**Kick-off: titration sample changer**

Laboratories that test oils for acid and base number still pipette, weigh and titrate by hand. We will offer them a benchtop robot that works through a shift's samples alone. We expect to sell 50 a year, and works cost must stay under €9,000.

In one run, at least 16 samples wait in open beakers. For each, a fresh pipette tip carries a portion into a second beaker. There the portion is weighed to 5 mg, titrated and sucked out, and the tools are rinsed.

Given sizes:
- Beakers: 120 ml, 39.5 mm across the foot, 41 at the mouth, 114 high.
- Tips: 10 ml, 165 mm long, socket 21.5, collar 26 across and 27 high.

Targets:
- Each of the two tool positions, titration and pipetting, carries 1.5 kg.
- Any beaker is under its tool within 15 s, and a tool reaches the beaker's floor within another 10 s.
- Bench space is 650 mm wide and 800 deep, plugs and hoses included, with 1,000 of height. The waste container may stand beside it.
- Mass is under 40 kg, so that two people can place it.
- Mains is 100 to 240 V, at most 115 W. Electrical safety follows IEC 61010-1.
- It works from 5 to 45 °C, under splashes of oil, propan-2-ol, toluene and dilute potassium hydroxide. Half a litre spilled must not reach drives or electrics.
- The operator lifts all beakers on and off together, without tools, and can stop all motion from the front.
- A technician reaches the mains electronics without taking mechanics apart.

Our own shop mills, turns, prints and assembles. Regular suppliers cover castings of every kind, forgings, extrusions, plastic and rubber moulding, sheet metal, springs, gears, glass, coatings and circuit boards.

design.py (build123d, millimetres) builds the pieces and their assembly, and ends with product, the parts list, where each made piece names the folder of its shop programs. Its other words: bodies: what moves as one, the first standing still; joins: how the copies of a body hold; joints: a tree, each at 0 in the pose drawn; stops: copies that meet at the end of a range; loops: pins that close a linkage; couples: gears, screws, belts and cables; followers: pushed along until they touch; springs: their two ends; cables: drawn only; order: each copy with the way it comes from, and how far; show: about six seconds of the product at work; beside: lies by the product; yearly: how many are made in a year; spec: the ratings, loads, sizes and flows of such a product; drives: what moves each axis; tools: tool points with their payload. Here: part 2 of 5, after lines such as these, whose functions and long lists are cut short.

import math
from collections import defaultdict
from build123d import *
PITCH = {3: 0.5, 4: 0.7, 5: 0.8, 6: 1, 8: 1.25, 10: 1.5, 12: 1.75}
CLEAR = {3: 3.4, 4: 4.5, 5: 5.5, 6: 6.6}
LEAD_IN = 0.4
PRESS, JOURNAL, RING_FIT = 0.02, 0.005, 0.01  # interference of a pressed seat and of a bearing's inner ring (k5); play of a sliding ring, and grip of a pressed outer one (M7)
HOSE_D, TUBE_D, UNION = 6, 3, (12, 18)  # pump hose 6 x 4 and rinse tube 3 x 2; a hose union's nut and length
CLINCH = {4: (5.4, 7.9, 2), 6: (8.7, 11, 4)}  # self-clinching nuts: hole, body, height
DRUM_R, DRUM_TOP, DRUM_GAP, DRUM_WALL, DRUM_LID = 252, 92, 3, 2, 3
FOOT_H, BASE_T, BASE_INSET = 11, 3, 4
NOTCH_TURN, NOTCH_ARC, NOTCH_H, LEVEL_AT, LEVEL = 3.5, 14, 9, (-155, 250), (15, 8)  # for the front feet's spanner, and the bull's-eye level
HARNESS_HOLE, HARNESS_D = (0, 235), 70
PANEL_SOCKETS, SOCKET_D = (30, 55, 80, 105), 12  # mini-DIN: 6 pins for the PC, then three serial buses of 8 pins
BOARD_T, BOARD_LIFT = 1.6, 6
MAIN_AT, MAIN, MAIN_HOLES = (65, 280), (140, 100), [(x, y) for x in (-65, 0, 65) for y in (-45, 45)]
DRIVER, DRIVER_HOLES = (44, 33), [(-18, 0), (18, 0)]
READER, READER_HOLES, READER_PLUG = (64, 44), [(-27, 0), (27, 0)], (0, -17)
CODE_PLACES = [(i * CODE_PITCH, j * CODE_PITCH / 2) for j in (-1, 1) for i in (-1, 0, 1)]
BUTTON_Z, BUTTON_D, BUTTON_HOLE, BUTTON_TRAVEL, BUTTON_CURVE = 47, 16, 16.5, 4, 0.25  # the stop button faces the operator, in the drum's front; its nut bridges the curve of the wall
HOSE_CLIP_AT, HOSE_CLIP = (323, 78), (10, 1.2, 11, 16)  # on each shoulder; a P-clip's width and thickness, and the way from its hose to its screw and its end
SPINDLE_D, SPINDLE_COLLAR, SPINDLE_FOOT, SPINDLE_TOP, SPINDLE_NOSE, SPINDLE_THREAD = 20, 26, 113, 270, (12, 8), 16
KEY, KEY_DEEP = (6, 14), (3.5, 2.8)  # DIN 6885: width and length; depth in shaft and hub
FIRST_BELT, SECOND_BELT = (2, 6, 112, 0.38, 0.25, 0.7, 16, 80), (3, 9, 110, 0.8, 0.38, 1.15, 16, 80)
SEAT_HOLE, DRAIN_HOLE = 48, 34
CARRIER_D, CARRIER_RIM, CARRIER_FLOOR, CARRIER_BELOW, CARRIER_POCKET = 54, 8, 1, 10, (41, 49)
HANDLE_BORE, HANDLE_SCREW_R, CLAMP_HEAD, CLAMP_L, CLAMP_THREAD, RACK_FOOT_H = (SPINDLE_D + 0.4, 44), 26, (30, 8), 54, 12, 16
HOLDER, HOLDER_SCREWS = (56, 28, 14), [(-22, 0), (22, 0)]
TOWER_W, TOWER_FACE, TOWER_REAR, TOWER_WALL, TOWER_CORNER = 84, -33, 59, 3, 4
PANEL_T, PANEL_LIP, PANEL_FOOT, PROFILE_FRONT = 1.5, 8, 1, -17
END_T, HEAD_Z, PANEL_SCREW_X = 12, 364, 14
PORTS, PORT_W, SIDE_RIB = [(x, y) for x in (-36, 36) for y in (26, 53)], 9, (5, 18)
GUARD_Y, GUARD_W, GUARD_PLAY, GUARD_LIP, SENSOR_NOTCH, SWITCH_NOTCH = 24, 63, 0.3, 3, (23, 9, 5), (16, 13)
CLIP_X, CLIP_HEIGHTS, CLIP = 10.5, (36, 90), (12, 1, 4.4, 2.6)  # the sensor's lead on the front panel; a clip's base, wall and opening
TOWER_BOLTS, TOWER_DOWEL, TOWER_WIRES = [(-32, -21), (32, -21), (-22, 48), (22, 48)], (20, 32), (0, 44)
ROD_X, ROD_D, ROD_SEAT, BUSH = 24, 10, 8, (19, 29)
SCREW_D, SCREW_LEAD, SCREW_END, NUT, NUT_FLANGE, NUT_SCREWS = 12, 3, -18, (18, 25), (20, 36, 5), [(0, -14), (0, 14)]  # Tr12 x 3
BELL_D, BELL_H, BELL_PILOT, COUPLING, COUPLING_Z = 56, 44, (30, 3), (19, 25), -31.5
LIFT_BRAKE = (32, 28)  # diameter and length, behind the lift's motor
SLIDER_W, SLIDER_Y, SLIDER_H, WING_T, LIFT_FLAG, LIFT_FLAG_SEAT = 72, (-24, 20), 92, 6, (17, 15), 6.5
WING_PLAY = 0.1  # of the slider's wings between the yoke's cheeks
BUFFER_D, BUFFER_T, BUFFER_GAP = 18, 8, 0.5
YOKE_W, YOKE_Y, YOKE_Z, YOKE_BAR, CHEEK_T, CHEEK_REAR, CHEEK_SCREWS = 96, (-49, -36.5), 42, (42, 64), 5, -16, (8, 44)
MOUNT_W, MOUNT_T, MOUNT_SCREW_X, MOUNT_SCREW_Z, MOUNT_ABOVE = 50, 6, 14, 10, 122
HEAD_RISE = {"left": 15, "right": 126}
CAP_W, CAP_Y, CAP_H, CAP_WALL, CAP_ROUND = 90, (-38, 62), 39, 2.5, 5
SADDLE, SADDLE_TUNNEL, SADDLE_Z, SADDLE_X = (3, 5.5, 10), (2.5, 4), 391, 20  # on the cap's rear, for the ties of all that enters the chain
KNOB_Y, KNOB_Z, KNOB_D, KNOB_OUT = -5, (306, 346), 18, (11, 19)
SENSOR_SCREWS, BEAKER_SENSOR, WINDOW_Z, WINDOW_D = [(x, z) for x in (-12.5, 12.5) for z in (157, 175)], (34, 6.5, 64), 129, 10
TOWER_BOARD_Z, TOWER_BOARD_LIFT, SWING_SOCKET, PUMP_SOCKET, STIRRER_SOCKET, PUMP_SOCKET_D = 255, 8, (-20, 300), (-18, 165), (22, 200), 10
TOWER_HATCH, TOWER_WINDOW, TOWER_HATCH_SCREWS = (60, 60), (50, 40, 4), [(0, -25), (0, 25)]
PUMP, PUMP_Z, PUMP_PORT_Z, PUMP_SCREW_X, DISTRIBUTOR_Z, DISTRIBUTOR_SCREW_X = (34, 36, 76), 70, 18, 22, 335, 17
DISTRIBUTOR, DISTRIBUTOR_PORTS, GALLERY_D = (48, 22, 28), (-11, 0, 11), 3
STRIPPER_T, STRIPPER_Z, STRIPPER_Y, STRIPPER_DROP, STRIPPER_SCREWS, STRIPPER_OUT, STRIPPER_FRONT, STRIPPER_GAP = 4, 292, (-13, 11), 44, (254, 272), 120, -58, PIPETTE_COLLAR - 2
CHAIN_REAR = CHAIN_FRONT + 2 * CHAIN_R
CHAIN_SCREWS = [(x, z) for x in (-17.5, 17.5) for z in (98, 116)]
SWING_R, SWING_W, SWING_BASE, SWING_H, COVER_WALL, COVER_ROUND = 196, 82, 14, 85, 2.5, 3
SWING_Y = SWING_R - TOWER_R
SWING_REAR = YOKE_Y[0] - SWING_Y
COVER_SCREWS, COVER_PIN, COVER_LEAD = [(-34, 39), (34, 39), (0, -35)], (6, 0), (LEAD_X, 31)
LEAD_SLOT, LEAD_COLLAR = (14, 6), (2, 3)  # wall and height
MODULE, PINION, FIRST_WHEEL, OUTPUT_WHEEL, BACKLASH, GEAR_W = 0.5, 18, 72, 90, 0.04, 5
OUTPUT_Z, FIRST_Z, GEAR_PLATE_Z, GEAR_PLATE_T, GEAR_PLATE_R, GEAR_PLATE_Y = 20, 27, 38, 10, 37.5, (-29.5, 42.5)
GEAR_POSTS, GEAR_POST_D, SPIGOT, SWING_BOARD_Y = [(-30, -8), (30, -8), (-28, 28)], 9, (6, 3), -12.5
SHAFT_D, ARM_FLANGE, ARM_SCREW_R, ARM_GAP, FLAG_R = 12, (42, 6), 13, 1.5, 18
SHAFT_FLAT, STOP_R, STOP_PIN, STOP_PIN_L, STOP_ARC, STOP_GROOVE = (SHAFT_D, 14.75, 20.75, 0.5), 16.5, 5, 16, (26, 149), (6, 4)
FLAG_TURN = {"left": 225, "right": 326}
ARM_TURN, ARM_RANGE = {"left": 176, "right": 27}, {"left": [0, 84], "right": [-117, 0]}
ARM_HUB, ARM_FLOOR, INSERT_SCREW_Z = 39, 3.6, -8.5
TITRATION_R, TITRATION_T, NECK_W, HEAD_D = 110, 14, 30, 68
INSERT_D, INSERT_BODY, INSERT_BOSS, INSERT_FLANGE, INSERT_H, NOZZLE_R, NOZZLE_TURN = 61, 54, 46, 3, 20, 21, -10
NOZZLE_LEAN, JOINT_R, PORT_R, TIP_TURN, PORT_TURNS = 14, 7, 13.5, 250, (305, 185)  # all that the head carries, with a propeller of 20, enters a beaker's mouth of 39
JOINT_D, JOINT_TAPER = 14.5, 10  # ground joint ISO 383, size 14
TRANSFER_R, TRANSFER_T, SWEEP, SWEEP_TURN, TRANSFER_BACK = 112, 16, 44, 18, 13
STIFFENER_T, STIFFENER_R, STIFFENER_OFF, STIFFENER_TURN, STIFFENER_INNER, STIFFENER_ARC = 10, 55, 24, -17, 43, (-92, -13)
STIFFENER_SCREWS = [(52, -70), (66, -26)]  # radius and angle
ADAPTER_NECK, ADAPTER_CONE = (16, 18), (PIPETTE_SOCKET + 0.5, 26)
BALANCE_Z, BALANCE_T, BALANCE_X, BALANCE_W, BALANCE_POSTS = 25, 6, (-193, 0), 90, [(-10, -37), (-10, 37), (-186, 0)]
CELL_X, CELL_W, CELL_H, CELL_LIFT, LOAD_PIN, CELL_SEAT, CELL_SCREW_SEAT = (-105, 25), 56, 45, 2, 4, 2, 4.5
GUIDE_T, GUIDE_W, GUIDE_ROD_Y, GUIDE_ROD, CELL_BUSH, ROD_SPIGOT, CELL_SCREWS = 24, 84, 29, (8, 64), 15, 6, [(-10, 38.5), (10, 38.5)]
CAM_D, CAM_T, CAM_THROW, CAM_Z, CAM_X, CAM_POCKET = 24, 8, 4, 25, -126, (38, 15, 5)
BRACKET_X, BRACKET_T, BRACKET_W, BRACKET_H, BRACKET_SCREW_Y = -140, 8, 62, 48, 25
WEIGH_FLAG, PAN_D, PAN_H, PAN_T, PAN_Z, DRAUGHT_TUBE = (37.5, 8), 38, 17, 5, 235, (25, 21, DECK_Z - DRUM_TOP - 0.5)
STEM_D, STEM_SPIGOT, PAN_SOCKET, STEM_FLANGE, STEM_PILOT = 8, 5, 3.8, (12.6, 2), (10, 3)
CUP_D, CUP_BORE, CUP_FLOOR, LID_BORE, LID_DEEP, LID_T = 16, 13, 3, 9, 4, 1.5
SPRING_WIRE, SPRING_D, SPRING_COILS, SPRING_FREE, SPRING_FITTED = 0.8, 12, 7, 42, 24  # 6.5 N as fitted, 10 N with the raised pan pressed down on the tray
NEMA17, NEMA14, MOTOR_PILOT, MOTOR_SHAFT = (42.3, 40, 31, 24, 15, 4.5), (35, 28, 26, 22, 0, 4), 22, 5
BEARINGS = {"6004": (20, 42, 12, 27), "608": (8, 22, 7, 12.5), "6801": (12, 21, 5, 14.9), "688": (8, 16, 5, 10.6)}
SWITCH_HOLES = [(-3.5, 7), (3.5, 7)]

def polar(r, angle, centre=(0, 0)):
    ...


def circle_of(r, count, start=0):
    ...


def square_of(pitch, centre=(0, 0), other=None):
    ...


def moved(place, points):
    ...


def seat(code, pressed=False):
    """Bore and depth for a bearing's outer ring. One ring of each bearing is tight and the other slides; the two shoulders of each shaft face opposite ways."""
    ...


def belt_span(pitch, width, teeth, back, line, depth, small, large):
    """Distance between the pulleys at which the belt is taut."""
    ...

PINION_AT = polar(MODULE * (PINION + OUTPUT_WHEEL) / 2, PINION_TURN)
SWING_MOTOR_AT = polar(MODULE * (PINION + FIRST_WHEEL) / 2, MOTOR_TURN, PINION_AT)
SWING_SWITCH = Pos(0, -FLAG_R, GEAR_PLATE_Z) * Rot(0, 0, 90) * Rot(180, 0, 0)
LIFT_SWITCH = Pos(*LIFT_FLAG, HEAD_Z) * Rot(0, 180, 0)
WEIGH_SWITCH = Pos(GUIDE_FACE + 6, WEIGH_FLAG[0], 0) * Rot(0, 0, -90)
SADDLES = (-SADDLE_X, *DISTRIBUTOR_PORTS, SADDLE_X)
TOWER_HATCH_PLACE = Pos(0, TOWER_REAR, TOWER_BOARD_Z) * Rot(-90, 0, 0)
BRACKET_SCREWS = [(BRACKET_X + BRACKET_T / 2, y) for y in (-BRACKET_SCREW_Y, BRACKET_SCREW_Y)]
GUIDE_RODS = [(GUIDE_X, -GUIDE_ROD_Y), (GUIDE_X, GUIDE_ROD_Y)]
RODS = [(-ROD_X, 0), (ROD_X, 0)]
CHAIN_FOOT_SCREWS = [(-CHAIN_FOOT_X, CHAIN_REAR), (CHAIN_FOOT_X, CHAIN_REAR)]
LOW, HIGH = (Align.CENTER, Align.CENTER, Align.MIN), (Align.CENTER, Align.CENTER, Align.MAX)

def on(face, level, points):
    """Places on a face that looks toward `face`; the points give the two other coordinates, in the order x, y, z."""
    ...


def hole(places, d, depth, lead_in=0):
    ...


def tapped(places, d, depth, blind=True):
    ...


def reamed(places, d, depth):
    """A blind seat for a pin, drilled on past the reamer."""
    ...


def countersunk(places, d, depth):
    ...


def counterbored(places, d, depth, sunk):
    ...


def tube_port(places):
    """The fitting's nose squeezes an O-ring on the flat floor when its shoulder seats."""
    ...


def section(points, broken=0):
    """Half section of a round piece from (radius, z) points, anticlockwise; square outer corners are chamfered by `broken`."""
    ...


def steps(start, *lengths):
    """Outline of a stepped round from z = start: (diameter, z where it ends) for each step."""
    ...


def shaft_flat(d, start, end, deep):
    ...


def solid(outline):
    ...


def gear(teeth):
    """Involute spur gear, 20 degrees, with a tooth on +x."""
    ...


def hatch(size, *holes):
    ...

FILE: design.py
def make_beaker_carrier():
    """The cone centres it in the plate, and stands free once the balance lifts it; the pocket leads the beaker to its middle."""
    with BuildPart() as carrier:
        cone = [(0, -CARRIER_BELOW), (SEAT_HOLE / 2 - 3.5, -CARRIER_BELOW), (SEAT_HOLE / 2 - 3, -5), (SEAT_HOLE / 2 - 0.3, 0)]
        rim = [(CARRIER_D / 2, 0), (CARRIER_D / 2, CARRIER_RIM), (CARRIER_POCKET[1] / 2, CARRIER_RIM), (CARRIER_POCKET[0] / 2, CARRIER_FLOOR), (0, CARRIER_FLOOR)]
        revolve(section(cone + rim, 0.6))
    return carrier.part


def make_magnet_holder():
    with BuildPart() as holder:
        with BuildSketch():
            RectangleRounded(*HOLDER[:2], 4)
        extrude(amount=HOLDER[2])
        tapped(on("+z", HOLDER[2], HOLDER_SCREWS), 4, HOLDER[2], False)
        hole(on("-z", 0, CODE_PLACES), 6.1, 3, LEAD_IN)
    return holder.part


# ---------------------------------------------------------------- balance


def make_balance_plate():
    top = lambda points: on("+z", 0, points)
    with BuildPart() as plate:
        with BuildSketch():
            with Locations((sum(BALANCE_X) / 2, 0)):
                RectangleRounded(BALANCE_X[1] - BALANCE_X[0], BALANCE_W, 6)
        extrude(amount=-BALANCE_T)
        hole(top(GUIDE_RODS), ROD_SPIGOT, BALANCE_T, LEAD_IN)
        hole(top(BRACKET_SCREWS), CLEAR[4], BALANCE_T)
        tapped(top(BALANCE_POSTS), 4, BALANCE_T, False)
        tapped(top(moved(WEIGH_SWITCH, SWITCH_HOLES)), 3, BALANCE_T, False)
    return plate.part


CAM_ROOF = CAM_Z + CAM_D / 2 - CAM_THROW - CELL_LIFT


def make_cell_carrier():
    """Rides on the cam with the roof of its pocket; the channel squares the cell."""
    with BuildPart() as carrier:
        Box(GUIDE_T, GUIDE_W, CELL_H, align=LOW)
        with Locations((GUIDE_T / 2, 0, 0)):
            Box(2 * CELL_SEAT, CELL_W + 0.1, CELL_H, align=LOW, mode=Mode.SUBTRACT)
        hole(on("+z", CELL_H, [(0, -GUIDE_ROD_Y), (0, GUIDE_ROD_Y)]), CELL_BUSH, CELL_H, LEAD_IN)
        with BuildSketch(Plane.YZ.offset(-GUIDE_T / 2)):
            RectangleRounded(CAM_POCKET[0], 2 * CAM_ROOF, CAM_POCKET[2])
        extrude(amount=CAM_POCKET[1], mode=Mode.SUBTRACT)
        counterbored(on("-x", -GUIDE_T / 2, CELL_SCREWS), 4, GUIDE_T, CELL_SCREW_SEAT)
        reamed(on("+x", GUIDE_T / 2, [(WEIGH_FLAG[0], WEIGH_FLAG[1] - CELL_LIFT)]), 2.5, 4)
    return carrier.part


def make_lift_cam():
    """Only the half opposite the set screw runs on the carrier."""
    with BuildPart() as cam:
        revolve(section(solid(steps(0, (CAM_D, CAM_T))), LEAD_IN))
        hole(on("+z", CAM_T, [(-CAM_THROW, 0)]), MOTOR_SHAFT + PRESS, CAM_T, LEAD_IN)
        tapped(on("+y", CAM_D / 2, [(-CAM_THROW, CAM_T / 2)]), 3, CAM_D / 2, False)
    return cam.part


def make_cam_motor_plate():
    """Stands on the balance plate; z runs along the motor's shaft."""
    with BuildPart() as plate:
        Box(BRACKET_W, BRACKET_H, BRACKET_T, align=(Align.CENTER, Align.MIN, Align.MIN))
        hole(on("+z", BRACKET_T, [(0, CAM_Z)]), MOTOR_PILOT + 0.05, BRACKET_T, LEAD_IN)
        counterbored(on("+z", BRACKET_T, square_of(NEMA17[2], (0, CAM_Z))), 3, BRACKET_T, 3.5)
        tapped(on("-y", 0, [(y, BRACKET_T / 2) for _, y in BRACKET_SCREWS]), 4, 12)
    return plate.part


CLIP_Z = CELL_LIFT + CELL_H + 2 * CAM_THROW + 0.5


def make_carrier_rod():
    d, length = GUIDE_ROD
    with BuildPart() as rod:
        revolve(section(solid(steps(-BALANCE_T, (ROD_SPIGOT + 1.5 * PRESS, 0), (d, length - BALANCE_T))), 0.5))
        revolve(section([(3.8, CLIP_Z), (5, CLIP_Z), (5, CLIP_Z + 0.9), (3.8, CLIP_Z + 0.9)]), mode=Mode.SUBTRACT)
    return rod.part


CUP_Z = BALANCE_Z + CELL_LIFT + CELL_H + LOAD_PIN
CUP_H = CUP_FLOOR + SPRING_FITTED + STEM_FLANGE[1] + LID_DEEP
STEM_Z = CUP_Z + CUP_H - LID_DEEP
STEM_L = PAN_Z - PAN_T - STEM_Z


def make_pedestal_cup():
    """Guards the cell: its spring holds the stem's foot against the lid up to any weight that is weighed, and lets it sink or tip under a knock."""
    with BuildPart() as cup:
        revolve(section(solid(steps(-7, (5, -1.6), (3.8, 0), (CUP_D, CUP_H))), LEAD_IN))
        hole(on("+z", CUP_H, [(0, 0)]), CUP_BORE, CUP_H - CUP_FLOOR, LEAD_IN)
    return cup.part


def make_pedestal_spring():
    return make_sleeve(SPRING_D - 2 * SPRING_WIRE, SPRING_D, SPRING_FITTED)


def make_pedestal_lid():
    return stepped_ring(-LID_DEEP, LID_BORE, (CUP_BORE + 1.5 * PRESS, 0), (CUP_D, LID_T))


def make_pedestal_foot():
    return stepped_ring(-STEM_FLANGE[1] - STEM_PILOT[1], STEM_SPIGOT, (STEM_PILOT[0], -STEM_FLANGE[1]), (STEM_FLANGE[0], 0))


def stepped_ring(start, bore, *lengths):
    with BuildPart() as ring:
        revolve(section(steps(start, *lengths) + steps(start, (bore, lengths[-1][1]))[::-1], 0.3))
    return ring.part


def make_pedestal_stem():
    with BuildPart() as stem:
        revolve(section(solid(steps(0.2 - STEM_FLANGE[1] - STEM_PILOT[1], (STEM_SPIGOT + 1.5 * PRESS, 0), (STEM_D, STEM_L), (STEM_SPIGOT - 0.05, STEM_L + PAN_SOCKET - 0.3))), 0.3))
    return stem.part


def make_pedestal_pan():
    """It lifts off the stem. Raised or not, its skirt overlaps the tray's chimney without touching it; overloaded, it lands on the chimney."""
    with BuildPart() as pan:
        revolve(section(steps(-PAN_H, (PAN_D, 0)) + [(0, 0), (0, PAN_SOCKET - PAN_T)] + steps(-PAN_H, (PAN_D - 3, -PAN_T), (STEM_SPIGOT, PAN_SOCKET - PAN_T))[::-1], LEAD_IN))
    return pan.part


def make_draught_tube():
    outside, bore, length = DRAUGHT_TUBE
    with BuildPart() as tube:
        revolve(section(steps(-DRUM_LID, (outside - 2, 0), (outside, length)) + steps(-DRUM_LID, (bore, length))[::-1]))
    return tube.part


# ---------------------------------------------------------------- towers


def end_plate_outline():
    front, half = TOWER_FACE + PANEL_T, TOWER_W / 2
    side = [(half - 5, front), (half, PROFILE_FRONT), (half, TOWER_REAR)]
    with BuildSketch(mode=Mode.PRIVATE) as plan:
        Polygon(*side, *[(-x, y) for x, y in side[::-1]], align=None)
        fillet(plan.vertices().group_by(Axis.Y)[-1], TOWER_CORNER)
    return plan.sketch


PANEL_SCREWS = [(-PANEL_SCREW_X, END_T / 2), (PANEL_SCREW_X, END_T / 2)]
BELL_SCREW_SEAT = 7.5


def make_tower_foot():
    top, under = lambda points: on("+z", END_T, points), lambda points: on("-z", 0, points)
    with BuildPart() as foot:
        extrude(end_plate_outline(), END_T)
        hole(top([(0, 0)]), *seat("608"), LEAD_IN)
        hole(top([(0, 0)]), 18, END_T)
        hole(under([(0, 0)]), *BELL_PILOT, LEAD_IN)
        hole(top(RODS), ROD_D, ROD_SEAT, LEAD_IN)
        counterbored(top(square_of(NEMA17[2])), 3, END_T, END_T - BELL_SCREW_SEAT)
        tapped(top(TOWER_BOLTS), 6, END_T, False)
        hole(top([TOWER_WIRES]), 16, END_T, LEAD_IN)
        hole(under([TOWER_DOWEL]), 4 - PRESS, END_T, LEAD_IN)
        countersunk(under(PORTS), 4, END_T)
        tapped(on("-y", TOWER_FACE + PANEL_T, PANEL_SCREWS), 3, 7)
    return foot.part


def make_tower_head():
    top, under = lambda points: on("+z", END_T, points), lambda points: on("-z", 0, points)
    with BuildPart() as head:
        extrude(end_plate_outline(), END_T)
        hole(under([(0, 0)]), *seat("608", True), LEAD_IN)
        hole(under([(0, 0)]), 18, END_T)
        hole(under(RODS), ROD_D, ROD_SEAT + 0.6, LEAD_IN)
        tapped(under(moved(LIFT_SWITCH, SWITCH_HOLES)), 3, 6)
        tapped(top(CHAIN_FOOT_SCREWS), 4, END_T, False)
        countersunk(top(PORTS), 4, END_T)
        tapped(on("-y", TOWER_FACE + PANEL_T, PANEL_SCREWS), 3, 7)
    return head.part


def tower_section():
    half = TOWER_W / 2
    with BuildSketch(mode=Mode.PRIVATE) as plan:
        with Locations((0, TOWER_REAR)):
            RectangleRounded(TOWER_W, 3 * TOWER_REAR, TOWER_CORNER, align=(Align.CENTER, Align.MAX))
        with Locations((0, TOWER_REAR - TOWER_WALL)):
            Rectangle(TOWER_W - 2 * TOWER_WALL, 3 * TOWER_REAR, align=(Align.CENTER, Align.MAX), mode=Mode.SUBTRACT)
        with Locations((0, PROFILE_FRONT)):
            Rectangle(2 * TOWER_W, 3 * TOWER_REAR, align=(Align.CENTER, Align.MAX), mode=Mode.SUBTRACT)
        with Locations(*[(side * (half - SIDE_RIB[0] / 2), KNOB_Y) for side in (-1, 1)]):  # thicker where it is tapped
            Rectangle(*SIDE_RIB)
        with Locations((-GUARD_W / 2, GUARD_Y), (GUARD_W / 2, GUARD_Y)):  # lips for the cable guard
            Rectangle(2 * GUARD_LIP, 3 * PANEL_T + GUARD_PLAY)
        with Locations((0, GUARD_Y)):
            Rectangle(GUARD_W, PANEL_T + GUARD_PLAY, mode=Mode.SUBTRACT)
        for x, y in PORTS:  # screw ports
            with Locations((x, y)):
                RectangleRounded(PORT_W, PORT_W, 1.5)
                Circle((4 - PITCH[4]) / 2, mode=Mode.SUBTRACT)
    return plan.sketch


STRIPPER_HOLES = [(sum(STRIPPER_Y) / 2, z) for z in STRIPPER_SCREWS]
PUMP_SCREWS = [(-PUMP_SCREW_X, PUMP_Z), (PUMP_SCREW_X, PUMP_Z)]
DISTRIBUTOR_SCREWS = [(-DISTRIBUTOR_SCREW_X, DISTRIBUTOR_Z), (DISTRIBUTOR_SCREW_X, DISTRIBUTOR_Z)]


def make_tower_profile():
    """Built at its height over the deck."""
    rear = lambda points: on("+y", TOWER_REAR, points)
    with BuildPart() as profile:
        extrude(Pos(0, 0, END_T) * tower_section(), HEAD_Z - END_T)
        tapped(on("+z", HEAD_Z, PORTS) + on("-z", END_T, PORTS), 4, 11, False)
        for face, x in (("-x", -TOWER_W / 2), ("+x", TOWER_W / 2)):  # for the splash guard's knobs
            tapped(on(face, x, [(KNOB_Y, z) for z in KNOB_Z]), 4, SIDE_RIB[0], False)
        tapped(on("+x", TOWER_W / 2, STRIPPER_HOLES), 4, SIDE_RIB[0], False)
        tapped(rear(PUMP_SCREWS + DISTRIBUTOR_SCREWS), 3, TOWER_WALL, False)
        with BuildSketch(Plane(TOWER_HATCH_PLACE)):
            RectangleRounded(*TOWER_WINDOW)
        extrude(amount=-TOWER_WALL, mode=Mode.SUBTRACT)
        tapped([TOWER_HATCH_PLACE * Pos(*p) for p in TOWER_HATCH_SCREWS], 3, TOWER_WALL, False)
        hole(rear([SWING_SOCKET]), SOCKET_D + 0.3, TOWER_WALL)
        hole(rear([PUMP_SOCKET, STIRRER_SOCKET]), PUMP_SOCKET_D + 0.2, TOWER_WALL)
    return profile.part


def make_cable_guard():
    """Lies flat. It slides down between the profile's lips, and parts the leads and the driver board from slider, screw and fumes."""
    length = HEAD_Z - END_T - GUARD_PLAY
    with BuildPart() as guard:
        with BuildSketch():
            Rectangle(GUARD_W - 2 * GUARD_PLAY, length, align=(Align.CENTER, Align.MIN))
            for at, wide, deep in (((SENSOR_NOTCH[0], 0), *SENSOR_NOTCH[1:]), ((LIFT_FLAG[0], length), *SWITCH_NOTCH)):
                with Locations(at):
                    RectangleRounded(wide, 2 * deep, 2, mode=Mode.SUBTRACT)
        extrude(amount=PANEL_T)
    return guard.part


def make_tower_hatch():
    """Carries the lift's driver board, which comes out with it."""
    return hatch(TOWER_HATCH, (3, TOWER_HATCH_SCREWS + DRIVER_HOLES))


FRONT_SCREWS = [(x, z + rise) for x, z in PANEL_SCREWS for rise in (0, HEAD_Z)]


def make_front_panel():
    """Built at its height over the deck; the slider's wings pass behind its lips."""
    with BuildPart() as panel:
        with BuildSketch(Plane.XY.offset(PANEL_FOOT)):
            with Locations((0, TOWER_FACE)):
                RectangleRounded(TOWER_W, 4 * PANEL_LIP, 2 * PANEL_T, align=(Align.CENTER, Align.MIN))
            with Locations((0, TOWER_FACE + PANEL_T)):
                RectangleRounded(TOWER_W - 2 * PANEL_T, 4 * PANEL_LIP, PANEL_T, align=(Align.CENTER, Align.MIN), mode=Mode.SUBTRACT)
            with Locations((0, TOWER_FACE + PANEL_LIP)):
                Rectangle(2 * TOWER_W, 4 * PANEL_LIP, align=(Align.CENTER, Align.MIN), mode=Mode.SUBTRACT)
        extrude(amount=HEAD_Z + END_T - PANEL_FOOT)
        hole(on("-y", TOWER_FACE, FRONT_SCREWS + SENSOR_SCREWS), CLEAR[3], PANEL_T)
        hole(on("-y", TOWER_FACE, [(0, WINDOW_Z)]), WINDOW_D, PANEL_T)
    return panel.part


def make_tower_cap():
    middle, depth = sum(CAP_Y) / 2, CAP_Y[1] - CAP_Y[0]
    with BuildPart() as cap:
        with BuildSketch():
            with Locations((0, middle)):
                RectangleRounded(CAP_W, depth, CAP_ROUND)
        extrude(amount=CAP_H)
        fillet(cap.edges().group_by(Axis.Z)[-1], 2)
        with BuildSketch():
            with Locations((0, middle)):
                RectangleRounded(CAP_W - 2 * CAP_WALL, depth - 2 * CAP_WALL, CAP_ROUND - CAP_WALL)
        extrude(amount=CAP_H - CAP_WALL, mode=Mode.SUBTRACT)
        with BuildSketch(Plane.XY.offset(END_T)):  # bosses and two ribs stand on the head plate
            with Locations(*CHAIN_FOOT_SCREWS):
                Circle(5)
            with Locations((0, CHAIN_REAR), (0, CAP_Y[0] + 15)):
                Rectangle(CAP_W - 2, 2)
        extrude(amount=CAP_H - END_T - 1)
        with Locations(*[(x, CAP_Y[1], SADDLE_Z - HEAD_Z) for x in SADDLES]):  # a tie passes behind each saddle
            Box(*SADDLE, align=(Align.CENTER, Align.MIN, Align.CENTER))
            Box(SADDLE[0], *SADDLE_TUNNEL, align=(Align.CENTER, Align.MIN, Align.CENTER), mode=Mode.SUBTRACT)
        hole(on("+z", CAP_H, CHAIN_FOOT_SCREWS), CLEAR[4] + 0.3, CAP_H)
    return cap.part


def make_buffer():
    with BuildPart() as buffer:
        Cylinder(BUFFER_D / 2, BUFFER_T, align=LOW)
        hole(on("+z", BUFFER_T, [(0, 0)]), ROD_D - 0.4, BUFFER_T)
    return buffer.part


def guard_knob(out):
    """Screwed home; a splash guard, when one is fitted, hangs with its slots on the neck."""
    with BuildPart() as knob:
        revolve(section(solid(steps(-5, (4, -1.2), (3, 0), (KNOB_D / 2, out - 6), (KNOB_D, out))), 0.8))
    return knob.part


def make_short_knob():
    return guard_knob(KNOB_OUT[0])


def make_long_knob():
    return guard_knob(KNOB_OUT[1])


def make_motor_bell():
    with BuildPart() as bell:
        outside = steps(-BELL_H, (BELL_D - 0.06, 0), (BELL_PILOT[0] - 0.04, BELL_PILOT[1] - 0.3))
        revolve(section(outside + steps(-BELL_H, (MOTOR_PILOT + 0.05, BELL_PILOT[1] - 0.3))[::-1], LEAD_IN))
        hole(on("+z", 0, square_of(NEMA17[2])), CLEAR[4], BELL_H)
        hole(on("+x", BELL_D / 2, [(0, COUPLING_Z + 4), (0, COUPLING_Z + COUPLING[1] - 4)]), 6, BELL_D / 2 - 6)  # for the coupling's key
    return bell.part


CHEEK_X = YOKE_W / 2 - CHEEK_T
WING_X = CHEEK_X - WING_PLAY / 2
CHEEK_HOLES = [(SLIDER_Y[0] + WING_T / 2, z) for z in CHEEK_SCREWS]


def make_slider():
    top = lambda points: on("+z", SLIDER_H, points)
    side = [(WING_X, SLIDER_Y[0]), (WING_X, SLIDER_Y[0] + WING_T), (SLIDER_W / 2, SLIDER_Y[0] + WING_T), (SLIDER_W / 2, SLIDER_Y[1])]
    with BuildPart() as slider:
        with BuildSketch():
            Polygon(*side, *[(-x, y) for x, y in side[::-1]], align=None)
        extrude(amount=SLIDER_H)
        hole(top(RODS) + on("-z", 0, RODS), BUSH[0], SLIDER_H / 2, LEAD_IN)
        hole(top([(0, 0)]), NUT[0] + 0.2, SLIDER_H, LEAD_IN)
        tapped(top(NUT_SCREWS), 3, 9)
        reamed(top([LIFT_FLAG]), 2.5, LIFT_FLAG_SEAT)
        tapped([Pos(0, 0, YOKE_Z) * place for place in on("+x", WING_X, CHEEK_HOLES) + on("-x", -WING_X, CHEEK_HOLES)], 3, 9)
    return slider.part


MOUNT_HOLES = [(-MOUNT_SCREW_X, MOUNT_SCREW_Z), (MOUNT_SCREW_X, MOUNT_SCREW_Z)]
YOKE_HOLES = [(x, z + YOKE_BAR[0]) for x, z in MOUNT_HOLES]


def make_yoke():
    """Carries the mounting plate in front of the tower; its cheeks cover the slots."""
    front, rear = YOKE_Y
    with BuildPart() as yoke:
        with Locations((0, front, YOKE_BAR[0])):
            Box(YOKE_W, rear - front, YOKE_BAR[1] - YOKE_BAR[0], align=(Align.CENTER, Align.MIN, Align.MIN))
        with Locations((CHEEK_X + CHEEK_T / 2, front, 0), (-CHEEK_X - CHEEK_T / 2, front, 0)):
            Box(CHEEK_T, CHEEK_REAR - front, YOKE_BAR[1], align=(Align.CENTER, Align.MIN, Align.MIN))
        fillet([e for e in yoke.edges().filter_by(Axis.Y) if abs(abs(e.center().X) - CHEEK_X) < 0.01 and abs(e.center().Z - YOKE_BAR[0]) < 0.01], 5.2)
        with Locations((0, front, 0)):
            Box(MOUNT_W + 0.4, 2 * MOUNT_T, 2 * YOKE_BAR[1] + 2, mode=Mode.SUBTRACT)
        countersunk(on("+y", rear, YOKE_HOLES), 5, rear - front - MOUNT_T)
        countersunk(on("+x", YOKE_W / 2, CHEEK_HOLES) + on("-x", -YOKE_W / 2, CHEEK_HOLES), 3, CHEEK_T)
    return yoke.part


def mounting_plate(rise):
    """Lies flat: x across, y up the tower, z toward the swing head, which stands `rise` above its lower end."""
    with BuildPart() as plate:
        with BuildSketch():
            RectangleRounded(MOUNT_W, rise + MOUNT_ABOVE, 2, align=(Align.CENTER, Align.MIN))
        extrude(amount=MOUNT_T)
        tapped(on("+z", MOUNT_T, MOUNT_HOLES), 5, MOUNT_T, False)
        countersunk(on("-z", 0, [(x, rise + SWING_BASE / 2) for x, _ in MOUNT_HOLES]), 5, MOUNT_T)
        tapped(on("+z", MOUNT_T, [(x, rise + z) for x, z in CHAIN_SCREWS]), 4, MOUNT_T, False)
    return plate.part


def make_mounting_plate():
    return mounting_plate(HEAD_RISE["left"])


def make_riser_plate():
    return mounting_plate(HEAD_RISE["right"])


def stripper_leaf():
    """The fork that holds back a pipette tip while the lift rises; its slot lies along the way that the adapter swings in."""
    x, y = polar(TRANSFER_R, ARM_TURN["right"], (0, SWING_Y))
    root = TOWER_W / 2 + 2 * STRIPPER_T
    with BuildSketch(mode=Mode.PRIVATE) as leaf:
        Polygon((root, STRIPPER_Y[0]), (YOKE_W / 2 + 6, STRIPPER_Y[0]), (YOKE_W / 2 + 9, STRIPPER_FRONT), (STRIPPER_OUT, STRIPPER_FRONT), (STRIPPER_OUT, y + STRIPPER_GAP), (YOKE_W / 2 + 12, STRIPPER_Y[1]), (root, STRIPPER_Y[1]), align=None)
        with Locations(polar(STRIPPER_GAP, ARM_TURN["right"] - 90, (x, y))):
            SlotCenterToCenter(2 * STRIPPER_GAP, STRIPPER_GAP, rotation=ARM_TURN["right"] - 90, mode=Mode.SUBTRACT)
        fillet([v for v in leaf.vertices() if abs(v.Y - STRIPPER_FRONT) < 0.01 or v.X > STRIPPER_OUT - 0.01], 3)
    return leaf.sketch


def make_tip_stripper():
    """Built at its place on the tower."""
    t, x = STRIPPER_T, TOWER_W / 2
    with BuildPart() as stripper:
        with BuildSketch(Plane.XZ.offset(-STRIPPER_Y[1])):
            with Locations((x + 2 * t, STRIPPER_Z - 2 * t)):
                Circle(2 * t)
                Circle(t, mode=Mode.SUBTRACT)
                Rectangle(2 * t, 2 * t, align=(Align.MAX, Align.MIN), mode=Mode.INTERSECT)
            with Locations((x, STRIPPER_Z - STRIPPER_DROP)):
                Rectangle(t, STRIPPER_DROP - 2 * t, align=(Align.MIN, Align.MIN))
        extrude(amount=STRIPPER_Y[1] - STRIPPER_Y[0])
        extrude(Pos(0, 0, STRIPPER_Z - t) * stripper_leaf(), t, dir=(0, 0, 1))
        hole(on("+x", x + t, STRIPPER_HOLES), CLEAR[4], t)
    return stripper.part


GALLERY_Z = DISTRIBUTOR[2] - 13


def make_distributor():
    """One inlet from the rinse pump, three outlets to the nozzles; all M6 tube ports."""
    length, depth, height = DISTRIBUTOR
    with BuildPart() as block:
        Box(length, depth, height, align=LOW)
        ports = on("+z", height, [(x, 0) for x in DISTRIBUTOR_PORTS])
        inlet, gallery = on("-z", 0, [(0, 0)]), on("+x", length / 2, [(0, GALLERY_Z)])
        tube_port(ports + inlet + gallery)
        hole(ports, GALLERY_D, height - GALLERY_Z)
        hole(inlet, GALLERY_D, GALLERY_Z)
        hole(gallery, GALLERY_D, length / 2 - DISTRIBUTOR_PORTS[0] + 2)
        hole(on("+y", depth / 2, [(x, 5) for x, _ in DISTRIBUTOR_SCREWS]), CLEAR[3], depth)
    return block.part


# ---------------------------------------------------------------- swing heads


def swing_outline(inset, rear):
    r = SWING_W / 2 - inset
    with BuildSketch(mode=Mode.PRIVATE) as plan:
        with BuildLine():
            Polyline((r, 0), (r, rear - inset), (-r, rear - inset), (-r, 0))
            ThreePointArc((-r, 0), (0, -r), (r, 0))
        make_face()
        fillet(plan.vertices().group_by(Axis.Y)[-1], 5 - inset)
    return plan.sketch


def make_swing_base():
    top, under = lambda points: on("+z", SWING_BASE, points), lambda points: on("-z", 0, points)
    with BuildPart() as base:
        extrude(swing_outline(0, SWING_REAR), SWING_BASE)
        hole(top([(0, 0)]), *seat("6801"), LEAD_IN)
        hole(top([(0, 0)]), 18, SWING_BASE)
        hole(under([(0, 0)]), 22, 7.3, LEAD_IN)  # lip seal
        hole(top([PINION_AT]), 8 - PRESS, 4, LEAD_IN)
        hole(top([PINION_AT]), 5, 5)
        hole(top(GEAR_POSTS), SPIGOT[0] + PRESS, SPIGOT[1] + 0.5, LEAD_IN)
        tapped(top(GEAR_POSTS), 3, SWING_BASE, False)
        counterbored(under(COVER_SCREWS), 3, SWING_BASE, 5.5)
        with BuildSketch():  # the ends of this groove stop the pin in the shaft's flange
            with BuildLine(mode=Mode.PRIVATE) as way:
                CenterArc((0, 0), STOP_R, STOP_ARC[0], STOP_ARC[1] - STOP_ARC[0])
            SlotArc(way.edge(), STOP_GROOVE[0])
        extrude(amount=STOP_GROOVE[1], mode=Mode.SUBTRACT)
        tapped(on("+y", SWING_REAR, [(x, SWING_BASE / 2) for x, _ in MOUNT_HOLES]), 5, 12)
    return base.part


SWING_BOARD_SCREWS = moved(Pos(0, SWING_BOARD_Y), DRIVER_HOLES)

def make_gear_plate():
    top, under = lambda points: on("+z", GEAR_PLATE_T, points), lambda points: on("-z", 0, points)
    r, (front, rear) = GEAR_PLATE_R, GEAR_PLATE_Y
    with BuildPart() as plate:
        with BuildSketch():
            Circle(r)
            Polygon((r, 0), (r, rear - 15), (r - 15, rear), (15 - r, rear), (-r, rear - 15), (-r, 0), align=None)
            with Locations((0, front)):
                Rectangle(2 * r, r, align=(Align.CENTER, Align.MAX), mode=Mode.SUBTRACT)
        extrude(amount=GEAR_PLATE_T)
        hole(under([(0, 0)]), *seat("688", True), LEAD_IN)
        hole(under([(0, 0)]), 13, GEAR_PLATE_T)
        hole(under([PINION_AT]), 8 - PRESS, 4, LEAD_IN)
        hole(under([PINION_AT]), 5, 5)
        hole(under([SWING_MOTOR_AT]), MOTOR_PILOT + 0.03, GEAR_PLATE_T)
        counterbored(under(square_of(NEMA14[2], SWING_MOTOR_AT)), 3, GEAR_PLATE_T, 3.5)
        hole(under(GEAR_POSTS), SPIGOT[0] + PRESS, SPIGOT[1] + 0.5, LEAD_IN)
        hole(under(GEAR_POSTS), CLEAR[3], GEAR_PLATE_T)
        tapped(top(moved(SWING_SWITCH, SWITCH_HOLES) + SWING_BOARD_SCREWS), 3, GEAR_PLATE_T, False)
    return plate.part


def make_gear_post():
    d, length = SPIGOT
    high = GEAR_PLATE_Z - SWING_BASE
    with BuildPart() as post:
        revolve(section(steps(-length, (d - PRESS, 0), (GEAR_POST_D, high), (d - PRESS, high + length)) + steps(-length, (CLEAR[3], high + length))[::-1], 0.3))
    return post.part


WHEEL_TOP = OUTPUT_Z + GEAR_W
SET_SCREW_Z = (SWING_BASE + 0.5 + OUTPUT_Z) / 2


def make_swing_shaft():
    d, t = ARM_FLANGE
    with BuildPart() as shaft:
        revolve(section(solid(steps(-1 - t, (d - 0.05, -1), (SHAFT_D + JOURNAL, SWING_BASE), (SHAFT_D, GEAR_PLATE_Z - 6), (10, GEAR_PLATE_Z - 0.2), (8 - RING_FIT, GEAR_PLATE_Z + 5))), LEAD_IN))
        revolve(section([(5.75, WHEEL_TOP), (7, WHEEL_TOP), (7, WHEEL_TOP + 1.1), (5.75, WHEEL_TOP + 1.1)]), mode=Mode.SUBTRACT)
        tapped(on("-z", -1 - t, circle_of(ARM_SCREW_R, 3)), 4, t, False)
        hole(on("-z", -1 - t, [(-STOP_R, 0)]), STOP_PIN - PRESS, t, LEAD_IN)
        shaft_flat(*SHAFT_FLAT)
    return shaft.part


def make_output_wheel():
    """Built at its height in the head, with a hole for the home flag."""
    with BuildPart() as wheel:
        extrude(Pos(0, 0, OUTPUT_Z) * gear(OUTPUT_WHEEL), GEAR_W)
        revolve(section(solid(steps(SWING_BASE, (14.5, SWING_BASE + 0.5), (20, OUTPUT_Z)))))
        hole(on("-z", SWING_BASE, [(0, 0)]), SHAFT_D + PRESS, WHEEL_TOP - SWING_BASE, 0.3)
        hole(on("+z", WHEEL_TOP, [(FLAG_R, 0)]), 2.5 - PRESS, GEAR_W)
        tapped(on("+x", 10, [(0, SET_SCREW_Z)]), 3, 6, False)
    return wheel.part


def make_pinion_shaft():
    """Built at its height in the head."""
    with BuildPart() as shaft:
        revolve(section(solid(steps(SWING_BASE - 3.7, (3.97, SWING_BASE + 0.1), (6 + 1.5 * PRESS, GEAR_PLATE_Z - 0.1), (3.97, GEAR_PLATE_Z + 3.7))), 0.3))
        extrude(Pos(0, 0, OUTPUT_Z - 1) * gear(PINION), FIRST_Z - OUTPUT_Z + 1)
    return shaft.part


def make_first_wheel():
    with BuildPart() as wheel:
        extrude(gear(FIRST_WHEEL), GEAR_W)
        hole(on("+z", GEAR_W, [(0, 0)]) + on("-z", 0, [(0, 0)]), 6, GEAR_W, LEAD_IN)
    return wheel.part


def make_motor_pinion():
    with BuildPart() as pinion:
        extrude(gear(PINION), GEAR_W + 2)
        hole(on("+z", GEAR_W + 2, [(0, 0)]), MOTOR_SHAFT - PRESS, GEAR_W + 2, 0.3)
    return pinion.part


def make_swing_cover():
    high = SWING_H - SWING_BASE
    with BuildPart() as cover:
        extrude(swing_outline(0, SWING_REAR - 0.5), high)
        fillet(cover.edges().group_by(Axis.Z)[-1], COVER_ROUND)
        extrude(swing_outline(COVER_WALL, SWING_REAR - 0.5), high - COVER_WALL, mode=Mode.SUBTRACT)
        with Locations(*COVER_SCREWS):
            Cylinder(4.8, 12, align=LOW)
        with Locations((*COVER_PIN, high - 1)):
            Cylinder(4, 6, align=HIGH)
        hole(on("-z", 0, COVER_SCREWS), 4, 6)  # for threaded inserts
        hole(on("+z", high, [COVER_PIN]), 4, 6)
        with BuildSketch(Plane.XY.offset(high)):  # the collar keeps splashes out of the lead's slot
            with Locations(COVER_LEAD):
                SlotOverall(*(size + 2 * LEAD_COLLAR[0] for size in LEAD_SLOT), rotation=90)
        extrude(amount=LEAD_COLLAR[1])
        with BuildSketch(Plane.XY.offset(high - COVER_WALL)):
            with Locations(COVER_LEAD):
                SlotOverall(*LEAD_SLOT, rotation=90)
        extrude(amount=COVER_WALL + LEAD_COLLAR[1], mode=Mode.SUBTRACT)
    return cover.part


def make_tube_pin():
    """For tying up the tubes and leads of what the user fits to the arm."""
    with BuildPart() as pin:
        revolve(section(solid(steps(-4, (3, -1), (2.3, 0), (6, 3), (3.5, 9), (6, 12))), 0.3))
    return pin.part


def arm_screws(side):
    return circle_of(ARM_SCREW_R, 3, FLAG_TURN[side] - ARM_TURN[side])


def arm_seat(side, t):
    """The recess for the shaft's flange, the hole in which its pin clocks the arm, and three screws with washers from below."""
    sunk = ARM_FLANGE[1] + 1 - ARM_GAP
    hole(on("+z", 0, [(0, 0)]), ARM_FLANGE[0], sunk, LEAD_IN)
    hole(on("-z", -t, [polar(-STOP_R, FLAG_TURN[side] - ARM_TURN[side])]), STOP_PIN + PRESS, t)
    hole(on("-z", -t, arm_screws(side)), CLEAR[4], t)
    hole(on("-z", -t, arm_screws(side)), 10, t - sunk - ARM_FLOOR)


def make_titration_arm():
    with BuildPart() as arm:
        with BuildSketch() as plan:
            Circle(ARM_HUB)
            Rectangle(TITRATION_R, NECK_W, align=(Align.MIN, Align.CENTER))
            with Locations((TITRATION_R, 0)):
                Circle(HEAD_D / 2)
            fillet([v for v in plan.vertices() if abs(abs(v.Y) - NECK_W / 2) < 0.01], 20)
        extrude(amount=-TITRATION_T)
        arm_seat("left", TITRATION_T)
        hole(on("+z", 0, [(TITRATION_R, 0)]), INSERT_D + 0.4, INSERT_FLANGE)
        hole(on("+z", 0, [(TITRATION_R, 0)]), INSERT_BODY + 0.2, TITRATION_T)
        tapped(on("-y", -HEAD_D / 2, [(TITRATION_R, INSERT_SCREW_Z)]), 3, (HEAD_D - INSERT_BODY) / 2 + 0.5, False)
    return arm.part


def aimed(at, target):
    """Place of a nozzle whose jet leans toward `target`."""
    return Pos(*at) * Rot(0, 0, math.degrees(math.atan2(at[1] - target[1], at[0] - target[0]))) * Rot(0, NOZZLE_LEAN, 0) * Pos(0, 0, 1.5)


JOINT_AT, TIP_AT, SENSOR_PORTS = polar(-JOINT_R, TIP_TURN), polar(PORT_R, TIP_TURN), [polar(PORT_R, turn) for turn in PORT_TURNS]
NOZZLES = [aimed(*pair) for pair in zip(circle_of(NOZZLE_R, 3, NOZZLE_TURN), (SENSOR_PORTS[0], JOINT_AT, SENSOR_PORTS[1]))]


def make_head_insert():
    """A ground joint for the rod stirrer, two M10 ports for a micro electrode, 160 long, and the buret tip, an M6 nozzle aimed at each of the three,
    and M8 for the suction tip's gland. Over the inner row the boss passes the tip ring."""
    with BuildPart() as insert:
        revolve(section(solid(steps(-INSERT_H, (INSERT_BOSS, -TITRATION_T), (INSERT_BODY, -INSERT_FLANGE), (INSERT_D, 0))), LEAD_IN))
        tapped(on("+z", 0, [TIP_AT]), 8, INSERT_H, False)
        tapped(NOZZLES, 6, INSERT_H + 5, False)
        tapped(on("+z", 0, SENSOR_PORTS), 10, INSERT_H, False)
        with Locations(JOINT_AT):
            Cone((JOINT_D - INSERT_H / JOINT_TAPER) / 2, JOINT_D / 2, INSERT_H, align=HIGH, mode=Mode.SUBTRACT)
    return insert.part


STIFFENER_HOLES = [polar(*p) for p in STIFFENER_SCREWS]


def make_transfer_arm():
    with BuildPart() as arm:
        with BuildSketch() as plan:
            with BuildLine():
                sweep = CenterArc(polar(SWEEP, SWEEP_TURN), SWEEP + ARM_HUB, SWEEP_TURN + 180, 182 - SWEEP_TURN)
                hub = CenterArc((0, 0), ARM_HUB, SWEEP_TURN + 180, math.degrees(math.asin(TRANSFER_BACK / ARM_HUB)) - SWEEP_TURN - 180)
                Line(sweep @ 1, hub @ 1)
            make_face()
            fillet(plan.vertices().sort_by(Axis.X)[-1], 8)
            fillet(plan.vertices().sort_by_distance(hub @ 1)[0], 20)
        extrude(amount=TRANSFER_T, dir=(0, 0, -1))
        arm_seat("right", TRANSFER_T)
        tapped(on("+z", 0, [(TRANSFER_R, 0)]), 10, TRANSFER_T, False)
        counterbored(on("-z", -TRANSFER_T, STIFFENER_HOLES), 3, TRANSFER_T, TRANSFER_T - 6)
    return arm.part


def make_arm_stiffener():
    """Backs the transfer arm while it presses into a pipette tip."""
    with BuildPart() as stiffener:
        with BuildSketch() as plan:
            with Locations(polar(STIFFENER_OFF, STIFFENER_TURN)):
                Circle(STIFFENER_R)
            Circle(STIFFENER_INNER, mode=Mode.SUBTRACT)
            Polygon((0, 0), *[polar(2 * TRANSFER_R, a) for a in STIFFENER_ARC], align=None, mode=Mode.INTERSECT)
            fillet(plan.vertices(), 2)
        extrude(amount=STIFFENER_T)
        tapped(on("-z", 0, STIFFENER_HOLES), 3, 7)
    return stiffener.part


ADAPTER_L = ADAPTER_NECK[1] + ADAPTER_CONE[1]


def make_tip_adapter():
    """The cone seals in the pipette tip's socket; the tube of a dosing drive screws into the M6 port above."""
    nose = [(1.5, -ADAPTER_L), (5, -ADAPTER_L), (8.5, 2 - ADAPTER_L), (ADAPTER_CONE[0] / 2 - 0.5, 6 - ADAPTER_L), (ADAPTER_CONE[0] / 2, -ADAPTER_NECK[1] - 2), (ADAPTER_CONE[0] / 2 - 1.5, -ADAPTER_NECK[1])]
    with BuildPart() as adapter:
        revolve(section(nose + steps(-ADAPTER_NECK[1], (ADAPTER_NECK[0], 0), (7.8, 2.5), (10, TRANSFER_T)) + [(1.5, TRANSFER_T)], 0.3))
        tube_port(on("+z", TRANSFER_T, [(0, 0)]))
    return adapter.part


# ---------------------------------------------------------------- boards


def board(size, holes):
    with BuildPart() as bare:
        with BuildSketch():
            RectangleRounded(*size, 2)
        extrude(amount=BOARD_T)
        hole(on("+z", BOARD_T, holes), 3.2, BOARD_T)
    return bare.part


def make_main_board():
    return board(MAIN, MAIN_HOLES)


def make_driver_board():
    return board(DRIVER, DRIVER_HOLES)


def make_reader_board():
    return board(READER, READER_HOLES)


# ---------------------------------------------------------------- bought parts

# Head diameter, head height and key of each standard's screws
HEADS = {"ISO4762": {3: (5.5, 3, 2.5), 4: (7, 4, 3), 6: (10, 6, 5)}, "ISO7380": {3: (5.7, 1.65, 2), 4: (7.6, 2.2, 2.5)},
         "ISO10642": {3: (6.72, 0, 2), 4: (8.96, 0, 2.5), 5: (11.2, 0, 3)}, "ISO4026": {3: (3, 0, 1.5), 4: (4, 0, 2), 5: (5, 0, 2.5)}}
SCREW_KINDS = {"Cap screw": "ISO4762", "Button screw": "ISO7380", "Countersunk screw": "ISO10642", "Set screw": "ISO4026"}
NUTS, LOCK_NUT_H = {3: (5.5, 2.4), 4: (7, 3.2)}, 5
WASHER, TOOTHED_WASHER = (4.3, 9, 0.8), (4.3, 8, 0.5)  # the teeth are drawn flat
SEAL_WASHER = (4.3, 9, 0.5)  # thin, because the magnet holder passes over the tray's screws
BRACKET_FACE, TERMINAL_T = 3, 0.75
# Circlips DIN 471: thickness, groove, lug, width of the back, gap
CIRCLIPS = {8: (0.8, 7.6, 3.2, 1.5, 1.8), 12: (1, 11.5, 3.3, 1.8, 3.3), 20: (1.2, 19, 4, 2.6, 3.6)}
# Pulleys: belt, teeth, bore, hub diameter and length, flange diameter and thickness, width between the flanges, set screw
PULLEYS = {"motor": (FIRST_BELT, 16, MOTOR_SHAFT, (13, 6), (13, 1), 7, 3), "first": (FIRST_BELT, 80, 8, (20, 7), (55, 1), 7, 4),
           "second": (SECOND_BELT, 16, 8, (18, 7), (18, 1.2), 10.3, 4), "spindle": (SECOND_BELT, 80, SPINDLE_D, (36, 7.5), (80, 1.2), 10.3, 5)}


def hexagon(flats, z, height, mode=Mode.ADD):
    with BuildSketch(Plane.XY.offset(z), mode=Mode.PRIVATE) as six:
        RegularPolygon(flats / 2, 6, major_radius=False)
    extrude(six.sketch, height, mode=mode)


def make_screw(kind, d, length):
    head, high, key = HEADS[kind][d]
    tip = 0.1 * d
    with BuildPart() as screw:
        crown = {"ISO4762": [(d / 2, 0), (head / 2, 0), (head / 2, high - tip), (head / 2 - tip, high)],
                 "ISO7380": [(d / 2, 0), (head / 2, 0), (head / 2, 0.25 * high), (0.41 * head, 0.68 * high), (0.27 * head, high)],
                 "ISO10642": [(d / 2, (d - head) / 2), (head / 2, 0)], "ISO4026": [(d / 2, 0)]}[kind]
        revolve(section(solid([(d / 2 - tip, -length), (d / 2, tip - length), *crown])))
        hexagon(key, high, -0.4 * d, Mode.SUBTRACT)
    return screw.part


def make_nut(d, flats=None, height=None):
    with BuildPart() as nut:
        hexagon(flats or NUTS[d][0], 0, height or NUTS[d][1])
        Cylinder(d / 2, 2 * d, mode=Mode.SUBTRACT)
    return nut.part


def make_lock_nut():
    flats, height = NUTS[4]
    with BuildPart() as nut:
        hexagon(flats, 0, height)
        revolve(section(solid(steps(0, (flats - 0.4, LOCK_NUT_H))), 0.5))
        Cylinder(2, 3 * LOCK_NUT_H, mode=Mode.SUBTRACT)
    return nut.part


def make_clinch_nut(d):
    shank, body, height = CLINCH[d]
    with BuildPart() as nut:
        revolve(section(steps(-0.9, (shank, 0), (body, height)) + steps(-0.9, (d, height))[::-1]))
    return nut.part


def make_grommet():
    """Lies in the drum's top, whose upper face is z = 0."""
    flange, bore = HARNESS_D + 8, HARNESS_D - 6
    with BuildPart() as grommet:
        revolve(section(steps(-DRUM_LID - 2, (flange, -DRUM_LID), (HARNESS_D, 0), (flange, 2)) + steps(-DRUM_LID - 2, (bore, 2))[::-1], 0.8))
    return grommet.part


def make_cable_tie(d):
    """Closed round a lead or tube of that diameter, on the z axis, and the web that lies on its +y side."""
    with BuildPart() as tie:
        with BuildSketch():
            with Locations((0, BRACKET_FACE / 2)):
                RectangleRounded(d + 2, d + BRACKET_FACE + 2, 1)
                Rectangle(d, d + BRACKET_FACE, mode=Mode.SUBTRACT)
        extrude(amount=1.25, both=True)
        with Locations((0, -d / 2, 0)):
            Box(5, 3.6, 4.7, align=(Align.CENTER, Align.MAX, Align.CENTER))
    return tie.part


def make_hose_clip():
    """Drawn shut, with its screw on the z axis; the hose runs along y."""
    width, t, reach, end = HOSE_CLIP
    with BuildPart() as clip:
        with BuildSketch(Plane.XZ):
            with Locations((-reach, 0)):
                Rectangle(end, 2 * t, align=(Align.MIN, Align.MIN))
            with Locations((-reach, HOSE_D / 2 + t)):
                Circle(HOSE_D / 2 + t)
                Circle(HOSE_D / 2, mode=Mode.SUBTRACT)
        extrude(amount=width / 2, both=True)
        fillet(clip.edges().filter_by(Axis.Z).group_by(Axis.X)[-1], 0.4 * width)
        hole(on("+z", 2 * t, [(0, 0)]), 4.4, 2 * t)
    return clip.part


def make_cable_clip():
    """Sticks on z = 0; the lead runs along y."""
    base, wall, wide, high = CLIP
    with BuildPart() as clip:
        Box(base, base, wall, align=LOW)
        Box(wide + 2 * wall, base / 2, high + 2 * wall, align=LOW)
        with Locations((0, 0, wall)):
            Box(wide, base, high, align=LOW, mode=Mode.SUBTRACT)
    return clip.part


def make_clamp_screw():
    with BuildPart() as screw:
        revolve(section(solid(steps(-CLAMP_L, (8, CLAMP_THREAD - CLAMP_L), (6.2, 0), CLAMP_HEAD)), 0.8))
        with PolarLocations(CLAMP_HEAD[0] / 2, 30):  # knurl
            Cylinder(0.8, CLAMP_HEAD[1], align=LOW, mode=Mode.SUBTRACT)
    return screw.part


def make_level():
    with BuildPart() as level:
        revolve(section(solid(steps(0, LEVEL)), 0.5))
    return level.part


BUTTON_DEEP, BUTTON_COLLAR, BUTTON_STEM, BUTTON_TABS = 28, (20, 5), 13, [(-4, 0), (4, 0)]


def make_stop_body():
    with BuildPart() as body:
        revolve(section(solid(steps(-BUTTON_DEEP, (BUTTON_D - 1.5, -BUTTON_DEEP / 2), (BUTTON_D, 0), BUTTON_COLLAR)), 0.5))
        hole(on("+z", BUTTON_COLLAR[1], [(0, 0)]), BUTTON_STEM + 0.1, BUTTON_COLLAR[1])
        with Locations(*[(*p, -BUTTON_DEEP) for p in BUTTON_TABS]):
            Box(0.5, 2.8, 6, align=HIGH)
    return body.part


def make_stop_head():
    with BuildPart() as head:
        revolve(section(solid(steps(BUTTON_TRAVEL, (BUTTON_STEM, 13), (30, 27)))))
        fillet(head.edges().sort_by(Axis.Z)[-1], 7)
    return head.part


def make_pin(d, length):
    with BuildPart() as pin:
        revolve(section(solid(steps(0, (d, length))), 0.3))
    return pin.part


def make_sleeve(bore, outside, length, broken=0):
    with BuildPart() as sleeve:
        revolve(section(steps(0, (outside, length)) + steps(0, (bore, length))[::-1], broken))
    return sleeve.part


def make_inner_ring(code):
    bore, _, width, ring = BEARINGS[code]
    return make_sleeve(bore, ring, width)


def make_outer_ring(code):
    _, outside, width, ring = BEARINGS[code]
    return make_sleeve(ring + 0.1, outside, width, 0.3)


def make_circlip(d):
    t, groove, lug, back, gap = CIRCLIPS[d]
    with BuildPart() as clip:
        with BuildSketch():
            with Locations((0, 0.2 * back)):
                Circle(groove / 2 + 0.8 * back)
            Rectangle(gap + 1.6 * lug, groove / 2 + lug, align=(Align.CENTER, Align.MAX))
            Circle(groove / 2 + lug - 0.05, mode=Mode.INTERSECT)
            Circle(groove / 2, mode=Mode.SUBTRACT)
            Rectangle(gap, groove, align=(Align.CENTER, Align.MAX), mode=Mode.SUBTRACT)
        extrude(amount=t)
    return clip.part


def make_key():
    with BuildPart() as key:
        with BuildSketch():
            SlotOverall(KEY[1], KEY[0])
        extrude(amount=KEY[0])
    return key.part


def make_standoff(d, length, stud=0):
    flats, relief = NUTS[d][0], 1.5 * PITCH[d]
    with BuildPart() as standoff:
        Cylinder(0.59 * flats, length, align=LOW)
        chamfer(standoff.edges().filter_by(GeomType.CIRCLE), 0.08 * flats)
        with BuildSketch():
            RegularPolygon(flats / 2, 6, major_radius=False, rotation=30)
        extrude(amount=length, mode=Mode.INTERSECT)
        if stud:
            revolve(section(solid(steps(-stud, (d, -relief), (d - 1.3 * PITCH[d], 0)))))
            chamfer(standoff.edges().group_by(Axis.Z)[0], 0.6 * PITCH[d])
        hole(on("+z", length, [(0, 0)]), d, standoff_depth(d, length, stud))
    return standoff.part


def standoff_depth(d, length, stud):
    return min(length - d / 2, 2 * d) if stud else length


def make_insert():
    with BuildPart() as insert:
        revolve(section(steps(-4, (4, 0)) + steps(-4, (3, 0))[::-1]))
    return insert.part


def make_magnet():
    with BuildPart() as magnet:
        Cylinder(3, 3, align=LOW)
    return magnet.part


def make_foot():
    with BuildPart() as foot:
        revolve(section(solid(steps(-FOOT_H, (20, -7), (13.6, -5), (6, 20))), 0.6))
        hexagon(12, 0, -5)
    return foot.part


def make_shaft_seal():
    """The lip is drawn free, 0.3 into the shaft."""
    with BuildPart() as seal:
        revolve(section([(7.5, 0), (11, 0), (11, 7), (9.7, 7), (9.6, 2), (8.1, 2), (8.3, 6.6), (7.6, 6.6), (SHAFT_D / 2 - 0.3, 5), (7.4, 2)]))
    return seal.part


def make_stepper(side, length, pitch, shaft, flat, deep):
    with BuildPart() as case:
        Box(side, side, length, align=HIGH)
        chamfer(case.edges().filter_by(Axis.Z), 4.5)
        Cylinder(MOTOR_PILOT / 2, 2, align=LOW)
        hole(on("+z", 2, [(0, 0)]), MOTOR_SHAFT + 0.2, 9)
        hole(on("+z", 0, square_of(pitch)), 3, deep)
    return case.part


def make_braked_stepper():
    with BuildPart() as case:
        add(make_stepper(*NEMA17))
        with Locations((0, 0, -NEMA17[1])):
            Cylinder(LIFT_BRAKE[0] / 2, LIFT_BRAKE[1], align=HIGH)
    return case.part


def make_stepper_shaft(side, length, pitch, shaft, flat, deep):
    with BuildPart() as rotor:
        revolve(section(solid(steps(-6.8, (MOTOR_SHAFT, shaft))), 0.3))
        if flat:
            shaft_flat(MOTOR_SHAFT, shaft - flat, shaft, 0.5)
    return rotor.part


def belt_point(belt, s, out):
    """The point that lies s along the loop, clockwise from the small pulley at the origin, and `out` outside the pitch line."""
    pitch, *_, small, large = belt
    r1, r2, span = small * pitch / math.tau, large * pitch / math.tau, belt_span(*belt)
    a = math.asin((r1 - r2) / span)
    run, wrap = span * math.cos(a), r2 * (math.pi - 2 * a)
    if s < run:
        return (r1 + out) * math.sin(a) + s * math.cos(a), (r1 + out) * math.cos(a) - s * math.sin(a)
    if s < run + wrap:
        return polar(r2 + out, math.degrees(math.pi / 2 - a - (s - run) / r2), (span, 0))
    if s < 2 * run + wrap:
        x, y = belt_point(belt, 2 * run + wrap - s, out)
        return x, -y
    return polar(r1 + out, math.degrees(a - math.pi / 2 - (s - 2 * run - wrap) / r1))


def belt_tooth(belt, large):
    """Angle of a belt tooth on the small or the large pulley."""
    pitch, _, teeth, *_ = belt
    centre = belt_span(*belt) if large else 0
    x, y = (max if large else min)(belt_point(belt, (k + 0.5) * pitch, 0) for k in range(teeth))
    return math.degrees(math.atan2(y, x - centre))


def make_belt(belt):
    pitch, width, teeth, back, line, depth, small, large = belt
    tooth = [(-0.3, 0), (-0.15, depth), (0.15, depth), (0.3, 0)]
    (x1, y1), span = belt_point(belt, 0, back), belt_span(*belt)
    r1, r2 = small * pitch / math.tau + back, large * pitch / math.tau + back
    x2, y2 = span + x1 * r2 / r1, y1 * r2 / r1
    with BuildPart() as loop:
        with BuildSketch():
            with BuildLine():
                Line((x1, y1), (x2, y2))
                ThreePointArc((x2, y2), (span + r2, 0), (x2, -y2))
                Line((x2, -y2), (x1, -y1))
                ThreePointArc((x1, -y1), (-r1, 0), (x1, y1))
            make_face()
            Polygon(*[belt_point(belt, (k + 0.5 + u) * pitch, -line - h) for k in range(teeth) for u, h in tooth][::-1], align=None, mode=Mode.SUBTRACT)
        extrude(amount=width / 2, both=True)
    return loop.part
